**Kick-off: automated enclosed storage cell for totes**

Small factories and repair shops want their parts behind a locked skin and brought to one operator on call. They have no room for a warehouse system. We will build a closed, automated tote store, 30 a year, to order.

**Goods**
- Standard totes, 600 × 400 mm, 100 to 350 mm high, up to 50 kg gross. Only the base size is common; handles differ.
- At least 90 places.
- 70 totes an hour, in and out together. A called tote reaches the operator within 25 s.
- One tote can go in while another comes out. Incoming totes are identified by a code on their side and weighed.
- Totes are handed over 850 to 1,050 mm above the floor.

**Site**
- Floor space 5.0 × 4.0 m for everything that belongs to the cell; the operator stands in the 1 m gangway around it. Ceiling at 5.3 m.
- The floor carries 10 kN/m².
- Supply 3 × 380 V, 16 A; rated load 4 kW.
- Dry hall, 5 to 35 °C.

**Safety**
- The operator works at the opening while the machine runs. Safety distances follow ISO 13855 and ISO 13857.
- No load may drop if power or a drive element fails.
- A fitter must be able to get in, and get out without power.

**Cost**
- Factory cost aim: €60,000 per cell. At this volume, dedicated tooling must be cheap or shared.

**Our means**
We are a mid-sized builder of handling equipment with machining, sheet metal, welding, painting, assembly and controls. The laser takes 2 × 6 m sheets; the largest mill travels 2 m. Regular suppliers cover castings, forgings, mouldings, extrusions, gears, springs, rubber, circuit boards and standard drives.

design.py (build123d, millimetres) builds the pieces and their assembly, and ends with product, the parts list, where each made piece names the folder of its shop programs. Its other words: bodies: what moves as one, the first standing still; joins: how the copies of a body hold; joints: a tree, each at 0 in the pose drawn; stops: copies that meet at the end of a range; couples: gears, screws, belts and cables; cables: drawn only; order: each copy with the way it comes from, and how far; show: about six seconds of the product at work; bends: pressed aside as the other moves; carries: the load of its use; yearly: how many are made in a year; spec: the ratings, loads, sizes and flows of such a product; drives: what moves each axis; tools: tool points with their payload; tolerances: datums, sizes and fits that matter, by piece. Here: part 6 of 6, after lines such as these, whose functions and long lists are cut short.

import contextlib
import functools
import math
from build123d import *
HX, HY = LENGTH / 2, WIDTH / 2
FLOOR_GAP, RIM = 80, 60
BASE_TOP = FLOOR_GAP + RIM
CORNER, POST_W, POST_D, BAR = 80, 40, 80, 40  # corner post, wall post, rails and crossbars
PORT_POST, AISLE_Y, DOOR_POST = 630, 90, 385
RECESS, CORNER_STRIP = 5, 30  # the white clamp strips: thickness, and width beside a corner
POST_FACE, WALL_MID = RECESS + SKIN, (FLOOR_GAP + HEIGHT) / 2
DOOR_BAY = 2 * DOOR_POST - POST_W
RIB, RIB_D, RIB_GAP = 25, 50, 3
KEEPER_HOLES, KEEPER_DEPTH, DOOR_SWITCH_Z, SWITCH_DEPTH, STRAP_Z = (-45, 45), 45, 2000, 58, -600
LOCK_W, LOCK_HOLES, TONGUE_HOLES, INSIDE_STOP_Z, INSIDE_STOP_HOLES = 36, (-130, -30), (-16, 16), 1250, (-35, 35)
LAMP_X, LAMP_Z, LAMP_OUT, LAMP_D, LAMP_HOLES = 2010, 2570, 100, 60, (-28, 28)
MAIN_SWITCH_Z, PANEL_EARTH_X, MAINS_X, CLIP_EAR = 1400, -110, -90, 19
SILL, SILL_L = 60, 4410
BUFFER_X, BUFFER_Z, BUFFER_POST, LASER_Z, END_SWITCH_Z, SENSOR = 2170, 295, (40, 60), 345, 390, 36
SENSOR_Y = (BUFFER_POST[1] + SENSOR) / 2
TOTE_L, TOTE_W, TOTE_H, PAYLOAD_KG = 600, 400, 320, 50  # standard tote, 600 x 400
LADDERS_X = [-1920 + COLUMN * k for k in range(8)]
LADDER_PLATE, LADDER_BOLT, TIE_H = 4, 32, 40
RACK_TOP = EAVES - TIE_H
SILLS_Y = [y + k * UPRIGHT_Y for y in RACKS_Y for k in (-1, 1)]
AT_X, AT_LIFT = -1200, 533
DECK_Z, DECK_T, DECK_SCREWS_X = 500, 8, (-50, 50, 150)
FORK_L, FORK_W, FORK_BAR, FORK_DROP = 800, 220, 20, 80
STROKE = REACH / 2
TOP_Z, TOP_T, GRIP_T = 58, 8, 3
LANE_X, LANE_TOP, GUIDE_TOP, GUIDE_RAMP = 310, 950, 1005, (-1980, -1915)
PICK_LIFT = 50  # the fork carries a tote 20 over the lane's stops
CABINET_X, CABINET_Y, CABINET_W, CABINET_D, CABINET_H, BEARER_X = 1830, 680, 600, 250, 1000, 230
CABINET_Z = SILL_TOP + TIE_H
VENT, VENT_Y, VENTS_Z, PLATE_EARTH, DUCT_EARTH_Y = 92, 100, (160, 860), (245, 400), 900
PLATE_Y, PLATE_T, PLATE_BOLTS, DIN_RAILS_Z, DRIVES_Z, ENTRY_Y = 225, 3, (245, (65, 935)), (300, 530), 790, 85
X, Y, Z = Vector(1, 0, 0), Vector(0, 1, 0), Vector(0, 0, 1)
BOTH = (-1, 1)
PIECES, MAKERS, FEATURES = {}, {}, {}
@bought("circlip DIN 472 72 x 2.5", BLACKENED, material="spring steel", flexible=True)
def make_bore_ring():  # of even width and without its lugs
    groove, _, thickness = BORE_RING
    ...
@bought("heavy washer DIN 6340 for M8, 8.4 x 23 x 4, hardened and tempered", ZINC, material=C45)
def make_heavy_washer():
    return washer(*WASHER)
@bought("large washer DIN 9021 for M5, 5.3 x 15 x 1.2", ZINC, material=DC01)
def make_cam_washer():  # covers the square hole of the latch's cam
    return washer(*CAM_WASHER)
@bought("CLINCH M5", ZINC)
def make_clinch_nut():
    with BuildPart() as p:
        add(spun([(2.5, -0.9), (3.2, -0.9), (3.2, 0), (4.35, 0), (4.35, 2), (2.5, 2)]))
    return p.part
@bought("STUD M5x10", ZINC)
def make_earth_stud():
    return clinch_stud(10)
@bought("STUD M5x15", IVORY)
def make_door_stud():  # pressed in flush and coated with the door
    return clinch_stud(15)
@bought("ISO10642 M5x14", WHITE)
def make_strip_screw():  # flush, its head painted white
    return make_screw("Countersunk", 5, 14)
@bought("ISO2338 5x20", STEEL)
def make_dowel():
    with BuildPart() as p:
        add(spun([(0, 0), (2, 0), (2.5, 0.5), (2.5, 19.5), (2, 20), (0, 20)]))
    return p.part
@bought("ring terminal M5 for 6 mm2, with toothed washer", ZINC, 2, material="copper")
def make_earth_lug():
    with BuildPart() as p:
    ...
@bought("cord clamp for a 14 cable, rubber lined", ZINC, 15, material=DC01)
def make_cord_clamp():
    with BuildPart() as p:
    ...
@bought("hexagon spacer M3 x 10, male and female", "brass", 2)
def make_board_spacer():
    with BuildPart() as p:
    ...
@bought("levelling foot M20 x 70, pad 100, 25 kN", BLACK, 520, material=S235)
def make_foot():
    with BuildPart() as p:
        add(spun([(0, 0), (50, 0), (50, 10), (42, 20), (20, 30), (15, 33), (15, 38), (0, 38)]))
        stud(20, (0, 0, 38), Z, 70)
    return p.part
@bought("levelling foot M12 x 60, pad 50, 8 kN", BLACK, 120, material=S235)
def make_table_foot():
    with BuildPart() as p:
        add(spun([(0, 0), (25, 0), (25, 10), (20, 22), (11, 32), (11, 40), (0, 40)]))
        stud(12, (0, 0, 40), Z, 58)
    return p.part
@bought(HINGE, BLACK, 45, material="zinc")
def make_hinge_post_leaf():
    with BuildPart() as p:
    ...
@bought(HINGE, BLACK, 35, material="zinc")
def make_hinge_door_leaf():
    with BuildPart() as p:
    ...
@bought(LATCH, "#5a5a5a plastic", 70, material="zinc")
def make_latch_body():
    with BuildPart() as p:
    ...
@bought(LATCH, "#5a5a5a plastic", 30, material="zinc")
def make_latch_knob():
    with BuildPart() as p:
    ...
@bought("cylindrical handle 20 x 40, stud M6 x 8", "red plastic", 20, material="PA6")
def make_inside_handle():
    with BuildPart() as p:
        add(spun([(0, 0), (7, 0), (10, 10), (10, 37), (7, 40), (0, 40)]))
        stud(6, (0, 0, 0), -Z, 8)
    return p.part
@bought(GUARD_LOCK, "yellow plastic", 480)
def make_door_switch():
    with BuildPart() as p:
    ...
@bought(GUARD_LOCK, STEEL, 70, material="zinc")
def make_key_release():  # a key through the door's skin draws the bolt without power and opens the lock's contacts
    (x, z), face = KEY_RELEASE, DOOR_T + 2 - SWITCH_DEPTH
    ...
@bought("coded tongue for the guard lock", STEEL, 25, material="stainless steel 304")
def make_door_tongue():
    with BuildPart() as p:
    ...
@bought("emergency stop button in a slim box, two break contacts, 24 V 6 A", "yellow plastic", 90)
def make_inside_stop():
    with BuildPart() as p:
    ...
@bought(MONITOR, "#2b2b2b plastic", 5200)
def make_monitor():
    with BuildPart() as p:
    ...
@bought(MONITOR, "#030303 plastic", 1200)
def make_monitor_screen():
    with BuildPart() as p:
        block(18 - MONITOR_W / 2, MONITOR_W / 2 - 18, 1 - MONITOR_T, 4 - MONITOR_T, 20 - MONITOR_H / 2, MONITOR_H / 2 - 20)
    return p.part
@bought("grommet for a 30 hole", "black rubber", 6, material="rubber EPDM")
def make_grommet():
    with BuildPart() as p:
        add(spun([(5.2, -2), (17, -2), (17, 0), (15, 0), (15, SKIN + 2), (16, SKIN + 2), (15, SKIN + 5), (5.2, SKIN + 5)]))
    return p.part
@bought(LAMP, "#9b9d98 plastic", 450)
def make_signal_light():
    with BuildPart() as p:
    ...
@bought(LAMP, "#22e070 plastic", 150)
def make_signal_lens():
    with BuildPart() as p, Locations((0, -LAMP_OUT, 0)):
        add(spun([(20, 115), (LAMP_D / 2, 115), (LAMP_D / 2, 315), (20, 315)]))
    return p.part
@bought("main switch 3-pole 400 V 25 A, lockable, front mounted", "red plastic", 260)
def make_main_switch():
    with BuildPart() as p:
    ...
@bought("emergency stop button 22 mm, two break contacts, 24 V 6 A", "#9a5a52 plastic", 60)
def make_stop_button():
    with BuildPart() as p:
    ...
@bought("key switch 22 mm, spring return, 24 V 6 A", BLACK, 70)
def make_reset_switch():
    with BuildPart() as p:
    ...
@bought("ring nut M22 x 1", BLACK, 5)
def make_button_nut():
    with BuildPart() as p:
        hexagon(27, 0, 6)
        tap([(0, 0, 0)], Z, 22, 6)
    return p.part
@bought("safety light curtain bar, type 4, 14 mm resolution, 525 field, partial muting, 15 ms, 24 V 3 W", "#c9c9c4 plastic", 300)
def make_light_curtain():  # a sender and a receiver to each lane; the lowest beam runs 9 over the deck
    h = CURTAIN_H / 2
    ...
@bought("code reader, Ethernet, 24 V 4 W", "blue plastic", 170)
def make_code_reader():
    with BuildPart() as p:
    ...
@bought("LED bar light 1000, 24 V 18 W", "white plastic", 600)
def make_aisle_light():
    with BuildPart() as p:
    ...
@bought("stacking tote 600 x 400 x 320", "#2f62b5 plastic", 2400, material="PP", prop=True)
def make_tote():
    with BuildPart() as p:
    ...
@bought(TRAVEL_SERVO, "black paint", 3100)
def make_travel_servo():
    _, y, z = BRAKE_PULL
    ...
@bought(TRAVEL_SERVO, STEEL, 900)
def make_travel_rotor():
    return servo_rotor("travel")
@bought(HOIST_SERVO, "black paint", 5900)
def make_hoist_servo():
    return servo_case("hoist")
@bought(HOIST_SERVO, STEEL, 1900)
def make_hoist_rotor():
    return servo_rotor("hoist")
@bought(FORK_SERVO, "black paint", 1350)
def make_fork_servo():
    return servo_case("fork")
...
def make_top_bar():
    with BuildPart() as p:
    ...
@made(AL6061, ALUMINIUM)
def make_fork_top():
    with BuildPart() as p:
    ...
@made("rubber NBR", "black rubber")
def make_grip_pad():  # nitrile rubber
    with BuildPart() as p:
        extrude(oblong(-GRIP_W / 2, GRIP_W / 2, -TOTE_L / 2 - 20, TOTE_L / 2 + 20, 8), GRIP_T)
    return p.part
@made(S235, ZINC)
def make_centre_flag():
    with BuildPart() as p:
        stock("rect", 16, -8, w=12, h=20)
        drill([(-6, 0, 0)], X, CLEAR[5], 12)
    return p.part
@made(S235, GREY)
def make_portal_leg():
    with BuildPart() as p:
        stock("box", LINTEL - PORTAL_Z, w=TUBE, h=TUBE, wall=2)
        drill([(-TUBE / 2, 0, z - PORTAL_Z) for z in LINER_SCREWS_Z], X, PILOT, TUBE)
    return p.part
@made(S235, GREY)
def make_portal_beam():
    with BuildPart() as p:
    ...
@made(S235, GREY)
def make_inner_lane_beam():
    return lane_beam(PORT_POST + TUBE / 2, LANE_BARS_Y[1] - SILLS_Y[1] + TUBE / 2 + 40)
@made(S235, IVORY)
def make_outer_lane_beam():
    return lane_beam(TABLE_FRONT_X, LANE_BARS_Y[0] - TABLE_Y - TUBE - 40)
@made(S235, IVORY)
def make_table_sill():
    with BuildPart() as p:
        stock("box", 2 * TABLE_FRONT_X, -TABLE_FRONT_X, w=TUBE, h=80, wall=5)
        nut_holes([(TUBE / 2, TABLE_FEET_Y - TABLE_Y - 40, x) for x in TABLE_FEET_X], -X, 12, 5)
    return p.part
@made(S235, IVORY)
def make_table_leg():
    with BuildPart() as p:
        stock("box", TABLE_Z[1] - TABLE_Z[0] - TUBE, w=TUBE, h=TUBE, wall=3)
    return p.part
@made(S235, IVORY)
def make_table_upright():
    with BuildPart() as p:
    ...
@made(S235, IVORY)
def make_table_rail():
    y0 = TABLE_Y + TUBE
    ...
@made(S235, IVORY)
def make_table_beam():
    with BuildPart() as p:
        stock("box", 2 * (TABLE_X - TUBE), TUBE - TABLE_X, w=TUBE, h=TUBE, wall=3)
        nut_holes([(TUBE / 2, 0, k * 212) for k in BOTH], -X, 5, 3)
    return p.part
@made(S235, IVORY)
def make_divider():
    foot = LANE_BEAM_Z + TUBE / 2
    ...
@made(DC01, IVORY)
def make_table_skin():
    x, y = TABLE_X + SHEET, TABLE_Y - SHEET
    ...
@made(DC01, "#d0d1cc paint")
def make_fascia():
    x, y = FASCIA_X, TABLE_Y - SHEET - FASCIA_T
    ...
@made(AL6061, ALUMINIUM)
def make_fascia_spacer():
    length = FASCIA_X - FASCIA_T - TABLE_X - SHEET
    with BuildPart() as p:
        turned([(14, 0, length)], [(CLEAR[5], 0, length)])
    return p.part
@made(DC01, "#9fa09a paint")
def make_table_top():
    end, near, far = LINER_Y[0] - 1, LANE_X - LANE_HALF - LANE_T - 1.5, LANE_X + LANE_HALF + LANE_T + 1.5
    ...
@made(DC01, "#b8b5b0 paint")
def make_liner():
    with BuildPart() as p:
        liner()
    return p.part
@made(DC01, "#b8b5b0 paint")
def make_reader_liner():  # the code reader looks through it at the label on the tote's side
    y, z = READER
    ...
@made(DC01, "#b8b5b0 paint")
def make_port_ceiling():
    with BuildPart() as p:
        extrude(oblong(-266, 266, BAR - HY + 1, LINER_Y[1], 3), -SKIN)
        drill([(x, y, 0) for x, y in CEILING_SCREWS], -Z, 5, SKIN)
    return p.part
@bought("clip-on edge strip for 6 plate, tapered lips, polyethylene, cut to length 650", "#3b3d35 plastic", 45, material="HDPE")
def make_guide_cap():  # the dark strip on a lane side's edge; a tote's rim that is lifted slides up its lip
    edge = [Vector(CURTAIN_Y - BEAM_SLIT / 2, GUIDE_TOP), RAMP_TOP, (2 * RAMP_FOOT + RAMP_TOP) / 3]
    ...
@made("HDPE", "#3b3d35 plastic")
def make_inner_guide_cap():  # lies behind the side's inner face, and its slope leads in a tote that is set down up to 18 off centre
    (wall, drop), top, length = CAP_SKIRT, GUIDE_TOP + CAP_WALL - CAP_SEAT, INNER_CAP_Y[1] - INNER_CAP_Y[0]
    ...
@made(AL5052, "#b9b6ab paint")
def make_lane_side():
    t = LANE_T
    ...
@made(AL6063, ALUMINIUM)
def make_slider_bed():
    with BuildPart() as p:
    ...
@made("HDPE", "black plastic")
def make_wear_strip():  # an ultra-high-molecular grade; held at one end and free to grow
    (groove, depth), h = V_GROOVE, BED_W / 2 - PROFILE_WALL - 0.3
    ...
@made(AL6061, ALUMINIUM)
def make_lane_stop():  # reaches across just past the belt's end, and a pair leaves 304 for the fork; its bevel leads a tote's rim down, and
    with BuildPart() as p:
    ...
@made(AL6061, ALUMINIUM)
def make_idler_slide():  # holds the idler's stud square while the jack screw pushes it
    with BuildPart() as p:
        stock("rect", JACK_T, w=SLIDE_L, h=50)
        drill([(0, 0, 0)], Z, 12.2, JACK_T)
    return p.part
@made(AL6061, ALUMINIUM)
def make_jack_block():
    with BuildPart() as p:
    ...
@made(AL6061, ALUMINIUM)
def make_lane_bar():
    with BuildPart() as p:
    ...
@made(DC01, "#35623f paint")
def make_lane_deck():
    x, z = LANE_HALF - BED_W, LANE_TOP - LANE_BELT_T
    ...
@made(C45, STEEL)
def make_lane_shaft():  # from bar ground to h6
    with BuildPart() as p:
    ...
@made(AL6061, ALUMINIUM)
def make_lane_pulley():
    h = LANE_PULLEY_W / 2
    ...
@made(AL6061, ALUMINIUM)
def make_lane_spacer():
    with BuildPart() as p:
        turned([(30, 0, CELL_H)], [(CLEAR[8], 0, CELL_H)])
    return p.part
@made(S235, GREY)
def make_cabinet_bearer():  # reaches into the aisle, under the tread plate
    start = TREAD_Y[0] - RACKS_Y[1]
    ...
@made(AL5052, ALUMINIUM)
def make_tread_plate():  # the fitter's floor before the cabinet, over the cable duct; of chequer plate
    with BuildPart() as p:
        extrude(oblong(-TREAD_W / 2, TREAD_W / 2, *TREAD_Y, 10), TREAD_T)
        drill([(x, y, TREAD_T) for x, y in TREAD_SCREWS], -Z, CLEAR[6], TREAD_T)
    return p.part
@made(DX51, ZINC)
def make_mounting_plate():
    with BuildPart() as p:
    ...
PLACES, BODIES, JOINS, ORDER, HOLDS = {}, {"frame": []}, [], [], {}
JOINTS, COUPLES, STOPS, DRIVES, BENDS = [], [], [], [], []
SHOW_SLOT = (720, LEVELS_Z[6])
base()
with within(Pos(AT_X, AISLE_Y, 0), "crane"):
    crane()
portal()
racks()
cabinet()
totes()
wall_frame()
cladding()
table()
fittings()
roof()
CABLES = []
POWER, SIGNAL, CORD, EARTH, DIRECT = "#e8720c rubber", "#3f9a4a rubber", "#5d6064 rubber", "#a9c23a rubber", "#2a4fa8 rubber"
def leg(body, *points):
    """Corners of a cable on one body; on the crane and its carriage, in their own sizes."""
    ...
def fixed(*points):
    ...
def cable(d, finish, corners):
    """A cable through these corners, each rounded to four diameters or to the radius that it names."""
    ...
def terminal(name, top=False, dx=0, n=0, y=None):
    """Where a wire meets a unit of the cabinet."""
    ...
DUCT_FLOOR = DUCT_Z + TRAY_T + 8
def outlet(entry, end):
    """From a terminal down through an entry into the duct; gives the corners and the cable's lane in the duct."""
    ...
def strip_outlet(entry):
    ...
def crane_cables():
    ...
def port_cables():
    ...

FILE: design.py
def cell_cables():
    deck = BASE_TOP + 10

    def across_base(start, y, *rest):
        corners, x = start
        toward = 130 if y < CABINET_Y else -130
        return corners + fixed((x, y + toward, DUCT_FLOOR), (x, y, deck), *rest)

    switch, wall = MAIN_SWITCH_Z - 25, HY - POST_FACE - RIB_D - 10
    cable(14, "black rubber", fixed((MAINS_X, HY + 80, 7), (MAINS_X, HY - RIM - 9, 7), (MAINS_X, HY - RIM - 9, 330), (-10, wall, 480), (-10, wall, switch)))
    cable(14, "black rubber", across_base(outlet(2, terminal("Terminal strip", dx=-55, y=PLATE_Y - 35)), wall - 50, (10, wall - 50, deck), (10, wall - 50, 330), (10, wall, 480), (10, wall, switch)))
    back, post = HX - POST_D - 8, AISLE_Y - DOOR_POST

    def round_post(z, k):
        """From the latch post's back to the lower (-1) or upper (1) end, at z, of a unit on its side."""
        end = Vector(HX - SWITCH_DEPTH, AISLE_Y - DOOR_BAY / 2 + 15, z)
        return [(back, post, z + k * 110), (back, end.Y + 8, z + k * 70), end + Z * k * 35, end]

    cable(8, CORD, across_base(outlet(10, terminal("Safety controller")), post, (back, post, deck), *round_post(INSIDE_STOP_Z - 45, -1)))
    cable(6, CORD, fixed(*round_post(INSIDE_STOP_Z + 45, 1)[::-1], *round_post(DOOR_SWITCH_Z - 150, -1)))
    light = Vector(LADDERS_X[-1] + 25, SILLS_Y[2] - SILL / 2 - 12, RACK_TOP + TIE_H / 2 - 15)
    cable(6, CORD, across_base(strip_outlet(3), light.Y - 30, (light.X, light.Y - 30, deck), (light.X, light.Y, deck + 120), light))
    ends = [outlet(entry, terminal("Safety controller", dx=dx)) for entry, dx in ((12, 18), (14, 28))]
    for start, k, z, side in ((strip_outlet(11), 1, LASER_Z, 120), (ends[0], 1, END_SWITCH_Z, 140), (ends[1], -1, END_SWITCH_Z, 160)):
        x, y = k * (BUFFER_X + 9), AISLE_Y + side
        cable(5, CORD, across_base(start, y, (x, y, deck), (x, y, z), (x, AISLE_Y + SENSOR_Y + SENSOR / 2, z)))
    for k in BOTH:  # each slow-down switch is looped on to its end switch's cable
        x, top = k * (BUFFER_X + 9), END_SWITCH_Z + SENSOR / 2
        cable(4, CORD, fixed((x, AISLE_Y - SENSOR_Y, top), (x, AISLE_Y - SENSOR_Y, top + 22), (x, AISLE_Y + SENSOR_Y, top + 22), (x, AISLE_Y + SENSOR_Y, top)))
    y = POST_D - HY
    cable(6, CORD, across_base(strip_outlet(15), y, (LAMP_X, y, deck + 60), (LAMP_X, y, LAMP_Z), (LAMP_X, RECESS - HY, LAMP_Z)))


def cabinet_wires():
    def link(d, a, b, drop, finish=None):
        """Two terminals on the same side of their units, or facing each other."""
        z = a.Z + drop
        cable(d, finish or (DIRECT if d < 5 else "black rubber"), fixed(a, (a.X, a.Y, z), (b.X, b.Y, z), b))

    link(8, terminal("Terminal strip", dx=-50, y=PLATE_Y - 14), terminal("Breaker"), -170)
    link(6, terminal("Breaker", True, -12), terminal("Contactor", True), 45)
    link(6, terminal("Breaker", True, 12), terminal("Breaker", True, -12, 1), 25)
    link(6, terminal("Contactor"), terminal("Contactor", n=1), -30)
    link(6, terminal("Breaker", n=1), terminal("Power supply"), -60)
    a, b = terminal("Contactor", True, n=1), terminal("Mains filter", y=PLATE_Y - 60)
    cable(6, "black rubber", fixed(a, a + Z * 70, (CABINET_X + 59, b.Y, a.Z + 70), (CABINET_X + 59, b.Y, b.Z - 50), b - Z * 50, b))
    for n, name in enumerate(("Fork drive", "Travel drive", "Hoist drive")):
        link(6, terminal("Mains filter", True, 14 * n - 14), terminal(name, True), 30 + 12 * n)
        link(4, terminal("Controller", True, 20 - 30 * n), terminal(name, dx=-12), 40 + 12 * n)
    link(6, terminal("Braking resistor", True, y=PLATE_Y - 24), terminal("Hoist drive", True, -25), 75)
    for n in range(2):  # 24 V and 0 V
        link(6, terminal("Power supply", True, 12 - 24 * n), terminal("Terminal strip", True, 12 * n - 58), 25 + 12 * n, DIRECT)
    for n, (name, place) in enumerate((("Controller", 0), ("Network switch", 0), ("Safety controller", 0), ("Lane controller", 0), ("Lane controller", 1))):
        d, dx = (7, -10) if name == "Lane controller" else (4, 10)
        link(d, terminal("Terminal strip", True, 15 * n - 30), terminal(name, dx=dx, n=place, y=PLATE_Y - 30), 120 - 12 * n, DIRECT)
    for n in range(2):  # coil and mirror contact of each contactor
        link(4, terminal("Safety controller", dx=-20 + 6 * n), terminal("Contactor", True, 14, n), -50 - 8 * n)
        link(4, terminal("Controller", True, 40 + 12 * n, y=PLATE_Y - 20), terminal("Lane controller", True, 14, n, PLATE_Y - 20), 22 + 8 * n)
    link(4, terminal("Controller", True, 65), terminal("Network switch", True, -6), 20)
    link(4, terminal("Network switch", True, 6), terminal("Safety controller", True, -28), 20)
    for a, b in (("Hoist drive", "Travel drive"), ("Travel drive", "Fork drive")):  # DC link
        link(6, terminal(a, True, 18, y=PLATE_Y - 130), terminal(b, True, -18, y=PLATE_Y - 130), 22)
    for n, name in enumerate(("Hoist drive", "Travel drive", "Fork drive")):  # 24 V for logic and brakes, up between the units
        start, end = terminal("Terminal strip", True, 48 + 6 * n, y=PLATE_Y - 40), terminal(name, dx=18, y=PLATE_Y - 55)
        cable(4, DIRECT, fixed(start, (start.X, start.Y, end.Z - 24 - 6 * n), (end.X, end.Y, end.Z - 24 - 6 * n), end))
    for n, name in enumerate(("Hoist drive", "Travel drive", "Fork drive")):
        link(4, terminal("Safety controller", True, 10 * n - 18), terminal(name, dx=8, y=PLATE_Y - 35), 76 + 6 * n)
    for n in range(2):
        link(4, terminal("Safety controller", True, 18 - 6 * n), terminal("Lane controller", True, n=n), 25 + 12 * n)
    fan, strip = Vector(CABINET_X - CABINET_W / 2 + 45, CABINET_Y + VENT_Y + 44, CABINET_Z + VENTS_Z[0]), terminal("Terminal strip", dx=-62, y=PLATE_Y - 14)
    cable(4, DIRECT, fixed(fan, fan + X * 25, (fan.X + 25, strip.Y, fan.Z - 40), (strip.X, strip.Y, fan.Z - 40), strip))


def earth_wires():
    def to_lug(name, body="frame", straight=30):
        mouth, way = HOLDS[name]
        return leg(body, mouth + way * straight, mouth)

    strip = terminal("Terminal strip", True, 40, y=PLATE_Y - 14)
    cable(5, EARTH, fixed(strip) + to_lug("plate earth"))
    cable(5, EARTH, strip_outlet(18)[0] + to_lug("base earth"))
    mouth, _ = HOLDS["panel earth"]
    cable(5, EARTH, fixed((26, mouth.Y, mouth.Z), mouth))
    door, post = to_lug("door earth", "door", 50), to_lug("post earth", straight=110)
    cable(5, EARTH, door[::-1] + leg("door", Vector(post[0][1].X, door[0][1].Y, post[0][1].Z)) + post)  # long enough for the door's half turn


crane_cables()
port_cables()
cell_cables()
cabinet_wires()
earth_wires()

def copies(name):
    part = MAKERS[name]()
    return [Part(part.wrapped.Moved(place.wrapped)) for place in PLACES[name]]


if __name__ == "__main__":
    assembly = Compound(children=[
        *copies("Bore ring"),  # Bore ring
        *copies("Heavy washer"),  # Heavy washer
        *copies("Cam washer"),  # Cam washer
        *copies("Clinch nut"),  # Clinch nut
        *copies("Earth stud"),  # Earth stud
        *copies("Door stud"),  # Door stud
        *copies("Strip screw"),  # Strip screw
        *copies("Dowel"),  # Dowel
        *copies("Earth lug"),  # Earth lug
        *copies("Cord clamp"),  # Cord clamp
        *copies("Board spacer"),  # Board spacer
        *copies("Foot"),  # Foot
        *copies("Table foot"),  # Table foot
        *copies("Hinge post leaf"),  # Hinge post leaf
        *copies("Hinge door leaf"),  # Hinge door leaf
        *copies("Latch body"),  # Latch body
        *copies("Latch knob"),  # Latch knob
        *copies("Inside handle"),  # Inside handle
        *copies("Door switch"),  # Door switch
        *copies("Key release"),  # Key release
        *copies("Door tongue"),  # Door tongue
        *copies("Inside stop"),  # Inside stop
        *copies("Monitor"),  # Monitor
        *copies("Monitor screen"),  # Monitor screen
        *copies("Grommet"),  # Grommet
        *copies("Signal light"),  # Signal light
        *copies("Signal lens"),  # Signal lens
        *copies("Main switch"),  # Main switch
        *copies("Stop button"),  # Stop button
        *copies("Reset switch"),  # Reset switch
        *copies("Button nut"),  # Button nut
        *copies("Light curtain"),  # Light curtain
        *copies("Code reader"),  # Code reader
        *copies("Aisle light"),  # Aisle light
        *copies("Tote"),  # Tote
        *copies("Travel servo"),  # Travel servo
        *copies("Travel rotor"),  # Travel rotor
        *copies("Hoist servo"),  # Hoist servo
        *copies("Hoist rotor"),  # Hoist rotor
        *copies("Fork servo"),  # Fork servo
        *copies("Fork rotor"),  # Fork rotor
        *copies("Travel reducer"),  # Travel reducer
        *copies("Travel reducer input"),  # Travel reducer input
        *copies("Travel reducer output"),  # Travel reducer output
        *copies("Hoist reducer"),  # Hoist reducer
        *copies("Hoist reducer input"),  # Hoist reducer input
        *copies("Hoist reducer output"),  # Hoist reducer output
        *copies("Fork reducer"),  # Fork reducer
        *copies("Fork reducer input"),  # Fork reducer input
        *copies("Fork reducer output"),  # Fork reducer output
        *copies("Wheel hub"),  # Wheel hub
        *copies("Wheel tyre"),  # Wheel tyre
        *copies("Guide roller"),  # Guide roller
        *copies("Counter roller"),  # Counter roller
        *copies("Counter tyre"),  # Counter tyre
        *copies("Travel buffer"),  # Travel buffer
        *copies("Lift buffer"),  # Lift buffer
        *copies("Lift pulley"),  # Lift pulley
        *copies("Lift belt"),  # Lift belt
        *copies("Lift rail"),  # Lift rail
        *copies("Rail bed"),  # Rail bed
        *copies("Lift scale"),  # Lift scale
        *copies("Read head"),  # Read head
        *copies("Guide block"),  # Guide block
        *copies("Fall catch"),  # Fall catch
        *copies("Left fall catch"),  # Left fall catch
        *copies("Cam follower"),  # Cam follower
        *copies("Slider"),  # Slider
        *copies("Flat switch"),  # Flat switch
        *copies("Slack switch"),  # Slack switch
        *copies("Slack lever"),  # Slack lever
        *copies("End switch"),  # End switch
        *copies("Slow switch"),  # Slow switch
        *copies("Laser sensor"),  # Laser sensor
        *copies("Reflector"),  # Reflector
        *copies("Photo eye"),  # Photo eye
        *copies("Slot eye"),  # Slot eye
        *copies("Chain end"),  # Chain end
        *copies("Crane box"),  # Crane box
        *copies("Brake release"),  # Brake release
        *copies("Port box"),  # Port box
        *copies("Lane gearmotor"),  # Lane gearmotor
        *copies("Lane gearmotor output"),  # Lane gearmotor output
        *copies("Flange bearing"),  # Flange bearing
        *copies("Flange bearing ring"),  # Flange bearing ring
        *copies("Idler stud"),  # Idler stud
        *copies("Idler roller"),  # Idler roller
        *copies("Lane belt"),  # Lane belt
        *copies("Load cell"),  # Load cell
        *copies("Cabinet"),  # Cabinet
        *copies("Cabinet cover"),  # Cabinet cover
        *copies("Cable entry"),  # Cable entry
        *copies("Cabinet fan"),  # Cabinet fan
        *copies("Outlet filter"),  # Outlet filter
        *copies("Din rail"),  # Din rail
        *copies("Hoist drive"),  # Hoist drive
        *copies("Travel drive"),  # Travel drive
        *copies("Fork drive"),  # Fork drive
        *copies("Mains filter"),  # Mains filter
        *copies("Braking resistor"),  # Braking resistor
        *copies("Breaker"),  # Breaker
        *copies("Contactor"),  # Contactor
        *copies("Power supply"),  # Power supply
        *copies("Terminal strip"),  # Terminal strip
        *copies("Controller"),  # Controller
        *copies("Network switch"),  # Network switch
        *copies("Safety controller"),  # Safety controller
        *copies("Lane controller"),  # Lane controller
        *copies("Base long tube"),  # Base long tube
        *copies("Base end tube"),  # Base end tube
        *copies("Base cross tube"),  # Base cross tube
        *copies("Corner plate"),  # Corner plate
        *copies("Foot plate"),  # Foot plate
        *copies("Post shoe"),  # Post shoe
        *copies("Frame shim"),  # Frame shim
        *copies("Sill"),  # Sill
        *copies("Rail pad"),  # Rail pad
        *copies("Buffer post"),  # Buffer post
        *copies("Floor guard"),  # Floor guard
        *copies("Rear guard"),  # Rear guard
        *copies("Trough"),  # Trough
        *copies("Cable duct"),  # Cable duct
        *copies("Floor rail"),  # Floor rail
        *copies("Top guide rail"),  # Top guide rail
        *copies("Upright"),  # Upright
        *copies("Braced upright"),  # Braced upright
        *copies("Short upright"),  # Short upright
        *copies("Ladder plate"),  # Ladder plate
        *copies("Ledge"),  # Ledge
        *copies("Back stop"),  # Back stop
        *copies("Short back stop"),  # Short back stop
        *copies("Top tie"),  # Top tie
        *copies("Brace"),  # Brace
        *copies("Corner post"),  # Corner post
        *copies("Rear post"),  # Rear post
        *copies("Port post"),  # Port post
        *copies("End post"),  # End post
        *copies("Hinge post"),  # Hinge post
        *copies("Latch post"),  # Latch post
        *copies("Corner strip"),  # Corner strip
        *copies("Port strip"),  # Port strip
        *copies("Rear strip"),  # Rear strip
        *copies("End strip"),  # End strip
        *copies("Latch strip"),  # Latch strip
        *copies("Hinge strip"),  # Hinge strip
        *copies("Crossbar"),  # Crossbar
        *copies("Lintel"),  # Lintel
        *copies("Long top rail"),  # Long top rail
        *copies("End top rail"),  # End top rail
        *copies("Roof beam"),  # Roof beam
        *copies("Cross tie"),  # Cross tie
        *copies("Wide panel"),  # Wide panel
        *copies("Lamp panel"),  # Lamp panel
        *copies("Monitor panel"),  # Monitor panel
        *copies("Rear panel"),  # Rear panel
        *copies("Front lower panel"),  # Front lower panel
        *copies("Front upper panel"),  # Front upper panel
        *copies("Rear lower panel"),  # Rear lower panel
        *copies("Rear upper panel"),  # Rear upper panel
        *copies("Sill panel"),  # Sill panel
        *copies("Blank panel"),  # Blank panel
        *copies("Middle panel"),  # Middle panel
        *copies("Head panel"),  # Head panel
        *copies("Wide rib"),  # Wide rib
        *copies("Middle rib"),  # Middle rib
        *copies("End rib"),  # End rib
        *copies("Narrow rib"),  # Narrow rib
        *copies("Monitor rib"),  # Monitor rib
        *copies("Monitor arm"),  # Monitor arm
        *copies("Middle roof"),  # Middle roof
        *copies("End roof"),  # End roof
        *copies("Door"),  # Door
        *copies("Window"),  # Window
        *copies("Glazing strip"),  # Glazing strip
        *copies("Step"),  # Step
        *copies("Outer step side"),  # Outer step side
        *copies("Latch cam"),  # Latch cam
        *copies("Keeper"),  # Keeper
        *copies("Chassis side"),  # Chassis side
        *copies("Chassis drive side"),  # Chassis drive side
        *copies("Chassis end"),  # Chassis end
        *copies("Roller plate"),  # Roller plate
        *copies("Chassis deck"),  # Chassis deck
        *copies("Mast foot"),  # Mast foot
        *copies("Mast shim"),  # Mast shim
        *copies("Roller hanger"),  # Roller hanger
        *copies("Chain arm"),  # Chain arm
        *copies("Cable riser"),  # Cable riser
        *copies("Chain spacer"),  # Chain spacer
        *copies("Bearing housing"),  # Bearing housing
        *copies("Drive axle"),  # Drive axle
        *copies("Idle axle"),  # Idle axle
        *copies("Axle sleeve"),  # Axle sleeve
        *copies("Mast"),  # Mast
        *copies("Head cheek"),  # Head cheek
        *copies("Head plate"),  # Head plate
        *copies("Head stop"),  # Head stop
        *copies("Idler shaft"),  # Idler shaft
        *copies("Head idler"),  # Head idler
        *copies("Carriage plate"),  # Carriage plate
        *copies("Lift flag"),  # Lift flag
        *copies("Carriage arm"),  # Carriage arm
        *copies("Carriage deck"),  # Carriage deck
        *copies("Guide yoke"),  # Guide yoke
        *copies("Tote guide"),  # Tote guide
        *copies("Belt anchor"),  # Belt anchor
        *copies("Belt clamp"),  # Belt clamp
        *copies("Sensor board"),  # Sensor board
        *copies("Base bar"),  # Base bar
        *copies("Base tie"),  # Base tie
        *copies("Track"),  # Track
        *copies("Cross block"),  # Cross block
        *copies("Rack"),  # Rack
        *copies("Fork pinion"),  # Fork pinion
        *copies("Doubling pinion"),  # Doubling pinion
        *copies("Doubling pin"),  # Doubling pin
        *copies("Fork shaft"),  # Fork shaft
        *copies("Pinion sleeve"),  # Pinion sleeve
        *copies("Stop pin"),  # Stop pin
        *copies("Top stop pin"),  # Top stop pin
        *copies("Top bar"),  # Top bar
        *copies("Fork top"),  # Fork top
        *copies("Grip pad"),  # Grip pad
        *copies("Centre flag"),  # Centre flag
        *copies("Portal leg"),  # Portal leg
        *copies("Portal beam"),  # Portal beam
        *copies("Inner lane beam"),  # Inner lane beam
        *copies("Outer lane beam"),  # Outer lane beam
        *copies("Table sill"),  # Table sill
        *copies("Table leg"),  # Table leg
        *copies("Table upright"),  # Table upright
        *copies("Table rail"),  # Table rail
        *copies("Table beam"),  # Table beam
        *copies("Divider"),  # Divider
        *copies("Table skin"),  # Table skin
        *copies("Fascia"),  # Fascia
        *copies("Fascia spacer"),  # Fascia spacer
        *copies("Table top"),  # Table top
        *copies("Liner"),  # Liner
        *copies("Reader liner"),  # Reader liner
        *copies("Port ceiling"),  # Port ceiling
        *copies("Guide cap"),  # Guide cap
        *copies("Inner guide cap"),  # Inner guide cap
        *copies("Lane side"),  # Lane side
        *copies("Slider bed"),  # Slider bed
        *copies("Wear strip"),  # Wear strip
        *copies("Lane stop"),  # Lane stop
        *copies("Idler slide"),  # Idler slide
        *copies("Jack block"),  # Jack block
        *copies("Lane bar"),  # Lane bar
        *copies("Lane deck"),  # Lane deck
        *copies("Lane shaft"),  # Lane shaft
        *copies("Lane pulley"),  # Lane pulley
        *copies("Lane spacer"),  # Lane spacer
        *copies("Cabinet bearer"),  # Cabinet bearer
        *copies("Tread plate"),  # Tread plate
        *copies("Mounting plate"),  # Mounting plate
        *copies("Nut M5"),  # Nut M5
        *copies("Rivet nut M5"),  # Rivet nut M5
        *copies("Button screw M5x12"),  # Button screw M5x12
        *copies("Nut M20"),  # Nut M20
        *copies("Cap screw M10x20"),  # Cap screw M10x20
        *copies("Button screw M6x16"),  # Button screw M6x16
        *copies("Nut M6"),  # Nut M6
        *copies("Cap screw M4x45"),  # Cap screw M4x45
        *copies("Lock nut M12"),  # Lock nut M12
        *copies("Cap screw M4x30"),  # Cap screw M4x30
        *copies("Cap screw M10x25"),  # Cap screw M10x25
        *copies("Key 12x80"),  # Key 12x80
        *copies("Bearing 6207 inner ring"),  # Bearing 6207 inner ring
        *copies("Bearing 6207 outer ring"),  # Bearing 6207 outer ring
        *copies("Cap screw M8x20"),  # Cap screw M8x20
        *copies("Key 8x56"),  # Key 8x56
        *copies("Cap screw M8x35"),  # Cap screw M8x35
        *copies("Cap screw M6x20"),  # Cap screw M6x20
        *copies("Cap screw M6x25"),  # Cap screw M6x25
        *copies("Bearing 6204 inner ring"),  # Bearing 6204 inner ring
        *copies("Bearing 6204 outer ring"),  # Bearing 6204 outer ring
        *copies("Snap ring 20"),  # Snap ring 20
        *copies("Cap screw M10x30"),  # Cap screw M10x30
        *copies("Cap screw M8x30"),  # Cap screw M8x30
        *copies("Cap screw M5x35"),  # Cap screw M5x35
        *copies("Cap screw M5x20"),  # Cap screw M5x20
        *copies("Cap screw M4x20"),  # Cap screw M4x20
        *copies("Cap screw M8x25"),  # Cap screw M8x25
        *copies("Cap screw M3x12"),  # Cap screw M3x12
        *copies("Cap screw M3x6"),  # Cap screw M3x6
        *copies("Cap screw M5x25"),  # Cap screw M5x25
        *copies("Countersunk screw M6x20"),  # Countersunk screw M6x20
        *copies("Bearing 6802 inner ring"),  # Bearing 6802 inner ring
        *copies("Bearing 6802 outer ring"),  # Bearing 6802 outer ring
        *copies("Snap ring 15"),  # Snap ring 15
        *copies("Key 6x18"),  # Key 6x18
        *copies("Nut M8"),  # Nut M8
        *copies("Bearing 6002 inner ring"),  # Bearing 6002 inner ring
        *copies("Bearing 6002 outer ring"),  # Bearing 6002 outer ring
        *copies("Cap screw M3x20"),  # Cap screw M3x20
        *copies("Countersunk screw M5x14"),  # Countersunk screw M5x14
        *copies("Cap screw M6x16"),  # Cap screw M6x16
        *copies("Key 5x20"),  # Key 5x20
        *copies("Hexagon screw M8x110"),  # Hexagon screw M8x110
        *copies("Cap screw M5x10"),  # Cap screw M5x10
        *copies("Cap screw M6x12"),  # Cap screw M6x12
        *copies("Lock nut M6"),  # Lock nut M6
        *copies("Cap screw M6x10"),  # Cap screw M6x10
        *copies("Button screw M4x8"),  # Button screw M4x8
        *copies("Button screw M6x45"),  # Button screw M6x45
        *copies("Rivet nut M8"),  # Rivet nut M8
        *copies("Button screw M4x6"),  # Button screw M4x6
        *copies("Tapping screw 4.2x9.5"),  # Tapping screw 4.2x9.5
        *copies("Cap screw M8x16"),  # Cap screw M8x16
        *copies("Rivet nut M4"),  # Rivet nut M4
        *copies("Cap screw M4x12"),  # Cap screw M4x12
        *copies("Rivet nut M6"),  # Rivet nut M6
        *copies("Cap screw M8x12"),  # Cap screw M8x12
        *copies("Button screw M6x10"),  # Button screw M6x10
        *copies("Button screw M8x60"),  # Button screw M8x60
        *copies("Rivet nut M12"),  # Rivet nut M12
        *copies("Nut M12"),  # Nut M12
        *copies("Cap screw M5x12"),  # Cap screw M5x12
        *copies("Key 6x50"),  # Key 6x50
        *copies("Set screw M8x20"),  # Set screw M8x20
        *copies("Cap screw M6x30"),  # Cap screw M6x30
        *copies("Countersunk screw M5x20"),  # Countersunk screw M5x20
        *copies("Button screw M6x20"),  # Button screw M6x20
        *copies("Hexagon screw M6x60"),  # Hexagon screw M6x60
        *copies("Countersunk screw M3x10"),  # Countersunk screw M3x10
        *copies("Button screw M3x6"),  # Button screw M3x6
        *copies("Cap screw M8x50"),  # Cap screw M8x50
        *copies("Button screw M4x12"),  # Button screw M4x12
        *copies("Button screw M5x30"),  # Button screw M5x30
        *copies("Button screw M4x10"),  # Button screw M4x10
        *copies("Button screw M5x8"),  # Button screw M5x8
        *copies("Cap screw M5x45"),  # Cap screw M5x45
        *copies("Cap screw M5x40"),  # Cap screw M5x40
        *copies("Lock nut M5"),  # Lock nut M5
        *copies("Button screw M5x20"),  # Button screw M5x20
        *copies("Button screw M5x10"),  # Button screw M5x10
    ])

FORK_TOP_Z = DECK_Z + DECK_T + FORK_DROP + TOP_Z + TOP_T + GRIP_T + AT_LIFT

product = {
    "name": "I-BOX enclosed tote store",
    "yearly": 30,
    "pieces": PIECES,
    "bodies": BODIES,
    "joins": JOINS,
    "joints": JOINTS,
    "stops": STOPS,
    "bends": BENDS,
    "couples": COUPLES,
    "tolerances": {"together": [["Base bar", "Base tie"]]},
    "drives": DRIVES,
    "tools": [{"on": HOLDS["tool"][0], "at": HOLDS["tool"][1], "payload_kg": PAYLOAD_KG}],
    "carries": [{"on": [HOLDS["tool"][0]], "newtons": round(9.81 * PAYLOAD_KG)}],
    # Supply rails
    #   3 x 380 V, 16 A: cord clamp, main switch, terminal strip, breaker 1, two safety contactors in series, filter, the three servo drives.
    #   Earth: the feed's earth core ends on the strip's earth terminals; a stud each on the mounting plate, the base, the main
    #     switch's panel and the door; the crane by its motor cables.
    #   24 V, 30 A (27 A at most): breaker 2, power supply, fused terminal strip, which feeds the PLC, the network switch, the
    #     safety controller, the lane controllers and each drive's logic and brake; the cabinet's fan carries off 200 W.
    #     2 x 10 mm2 from the power supply to the strip, 2 x 2.5 mm2 from there to each lane controller.
    #   DC link: joins the three drives, so the 500 W braking resistor on the hoist drive also takes the 120 J of a travel stop.
    # Motors, each with a power cable (phases, earth, 24 V brake from the drive's brake output) and an encoder cable
    #   hoist 2 kW: hoist drive, 8.4 A (24 A peak), 4 x 2.5 mm2, by the travel chain.
    #   travel 1 kW: travel drive, 3.5 A (11 A peak), 4 x 1.5 mm2, by the travel chain.
    #   fork 400 W: fork drive, 1.9 A (5.5 A peak), 4 x 0.75 mm2, by both chains.
    #   lanes 2 x 150 W with Hall sensors: a lane controller each, 24 V 15 A, by the duct and the front trough.
    # PLC: a lead to each drive and lane controller, and by the network switch to the safety controller and the port box.
    #   By the terminal strip: laser, signal light, aisle light.
    # Crane box, 24 V 4 A and safe bus from the safety controller by the travel chain: the lift's two slow-down and two end
    #   switches, two slack-belt switches; by the lift chain the read head, two fall catches (0.5 A each) and the sensor board,
    #   which fuses two overhang eyes, two slot eyes, the load eye and the fork's centre switch.
    # Port box, 24 V 6 A and network with safe bus: monitor, code reader, four load cells, six eyes a lane (pick place, four
    #   muting eyes, crane end), a light curtain a lane with its muting input, two stop buttons, reset switch. The out lane stops
    #   at its pick place and takes no further tote while that eye is covered. The in lane squares a tote on its stops and backs off 15.
    # Safety controller: its own leads to each contactor's coil and mirror contact, all five drives, the guard lock with the
    #   inside stop, and the travel's slow-down and end switches.
    #   Stop buttons and door: all drives brake on their ramp, then contactors, torque, brakes and catches drop. The guard lock
    #     opens by 24 V at standstill, or without power by its key or its escape release; only the reset key restarts.
    #   Curtains: stop the crane, not the lanes; a break that isn't muted needs the reset key. Curtain (15 ms), port box, bus,
    #     controller and drive (50 ms) react in 65 ms. By ISO 13855, with the drives watching these speeds and ramps:
    #       travel, 0.8 m/s at 1.5 m/s2: 1600 x 0.598 s = 957, and lift, 1.2 m/s at 2.5 m/s2: 1600 x 0.55 s = 880, of 1005 to the carriage;
    #       fork toward a lane, 0.6 m/s at 6 m/s2: 2000 x 0.165 s and 70 of run-on = 400, of 430 where it slows down;
    #       its last 200, 0.2 m/s at 6 m/s2: 2000 x 0.1 s = 200, and the pick lift, 0.1 m/s: 2000 x 0.105 s = 210, of 230 to its tip.
    #   Muting, to 350 over the belt and for 3.5 s at most: the lane runs, and the two eyes before the curtain, 200 apart across the
    #     lane, are covered in order and 0.3 s apart. The tote's rim is then still 40 short of the beams. The two eyes behind must
    #     follow while the first two are covered, and muting ends when the third is clear. A waiting tote stands 40 clear of them all.
    #     A lane mutes only while the fork is out of it, and the fork is held out until muting ends: the slots beside the tote, 90 wide
    #     at most, then lie 1005 from the crane, where ISO 13857 asks 850. A higher load stops its lane.
    #   Ends: each slow-down switch starts a watched ramp that leaves 0.3 m/s at the lift's end switch and 0.2 m/s at the travel's.
    #   Fall: a slack-belt lever that swings, over 1.4 m/s on the scale, or 10 between the scale and the hoist's encoder drops both catches at once.
    "cables": CABLES,
    "order": ORDER,
    "show": [
        {"move": {"travel": LANE_X - AT_X, "lift": LANE_TOP + PICK_LIFT - FORK_TOP_Z}, "seconds": 2.5},
        {"move": {"fork": -STROKE}, "seconds": 1.3},
        {"move": {"lane in": 180, "lane out": -180}, "seconds": 0.5, "steady": True},
        {"move": {"fork": 0}, "seconds": 1.3},
        {"move": {"travel": SHOW_SLOT[0] - AT_X, "lift": SHOW_SLOT[1] + 20 - FORK_TOP_Z}, "seconds": 2.4},
        {"move": {"fork": STROKE}, "seconds": 0.8},
        {"move": {"lift": SHOW_SLOT[1] + 1 - FORK_TOP_Z}, "seconds": 0.3},
        {"move": {"latch": 90}, "seconds": 0.3},
        {"move": {"door": 100}, "seconds": 0.7},
    ],
    "spec": {"grams": 2450000, "volts": 380, "watts": 4000},
}
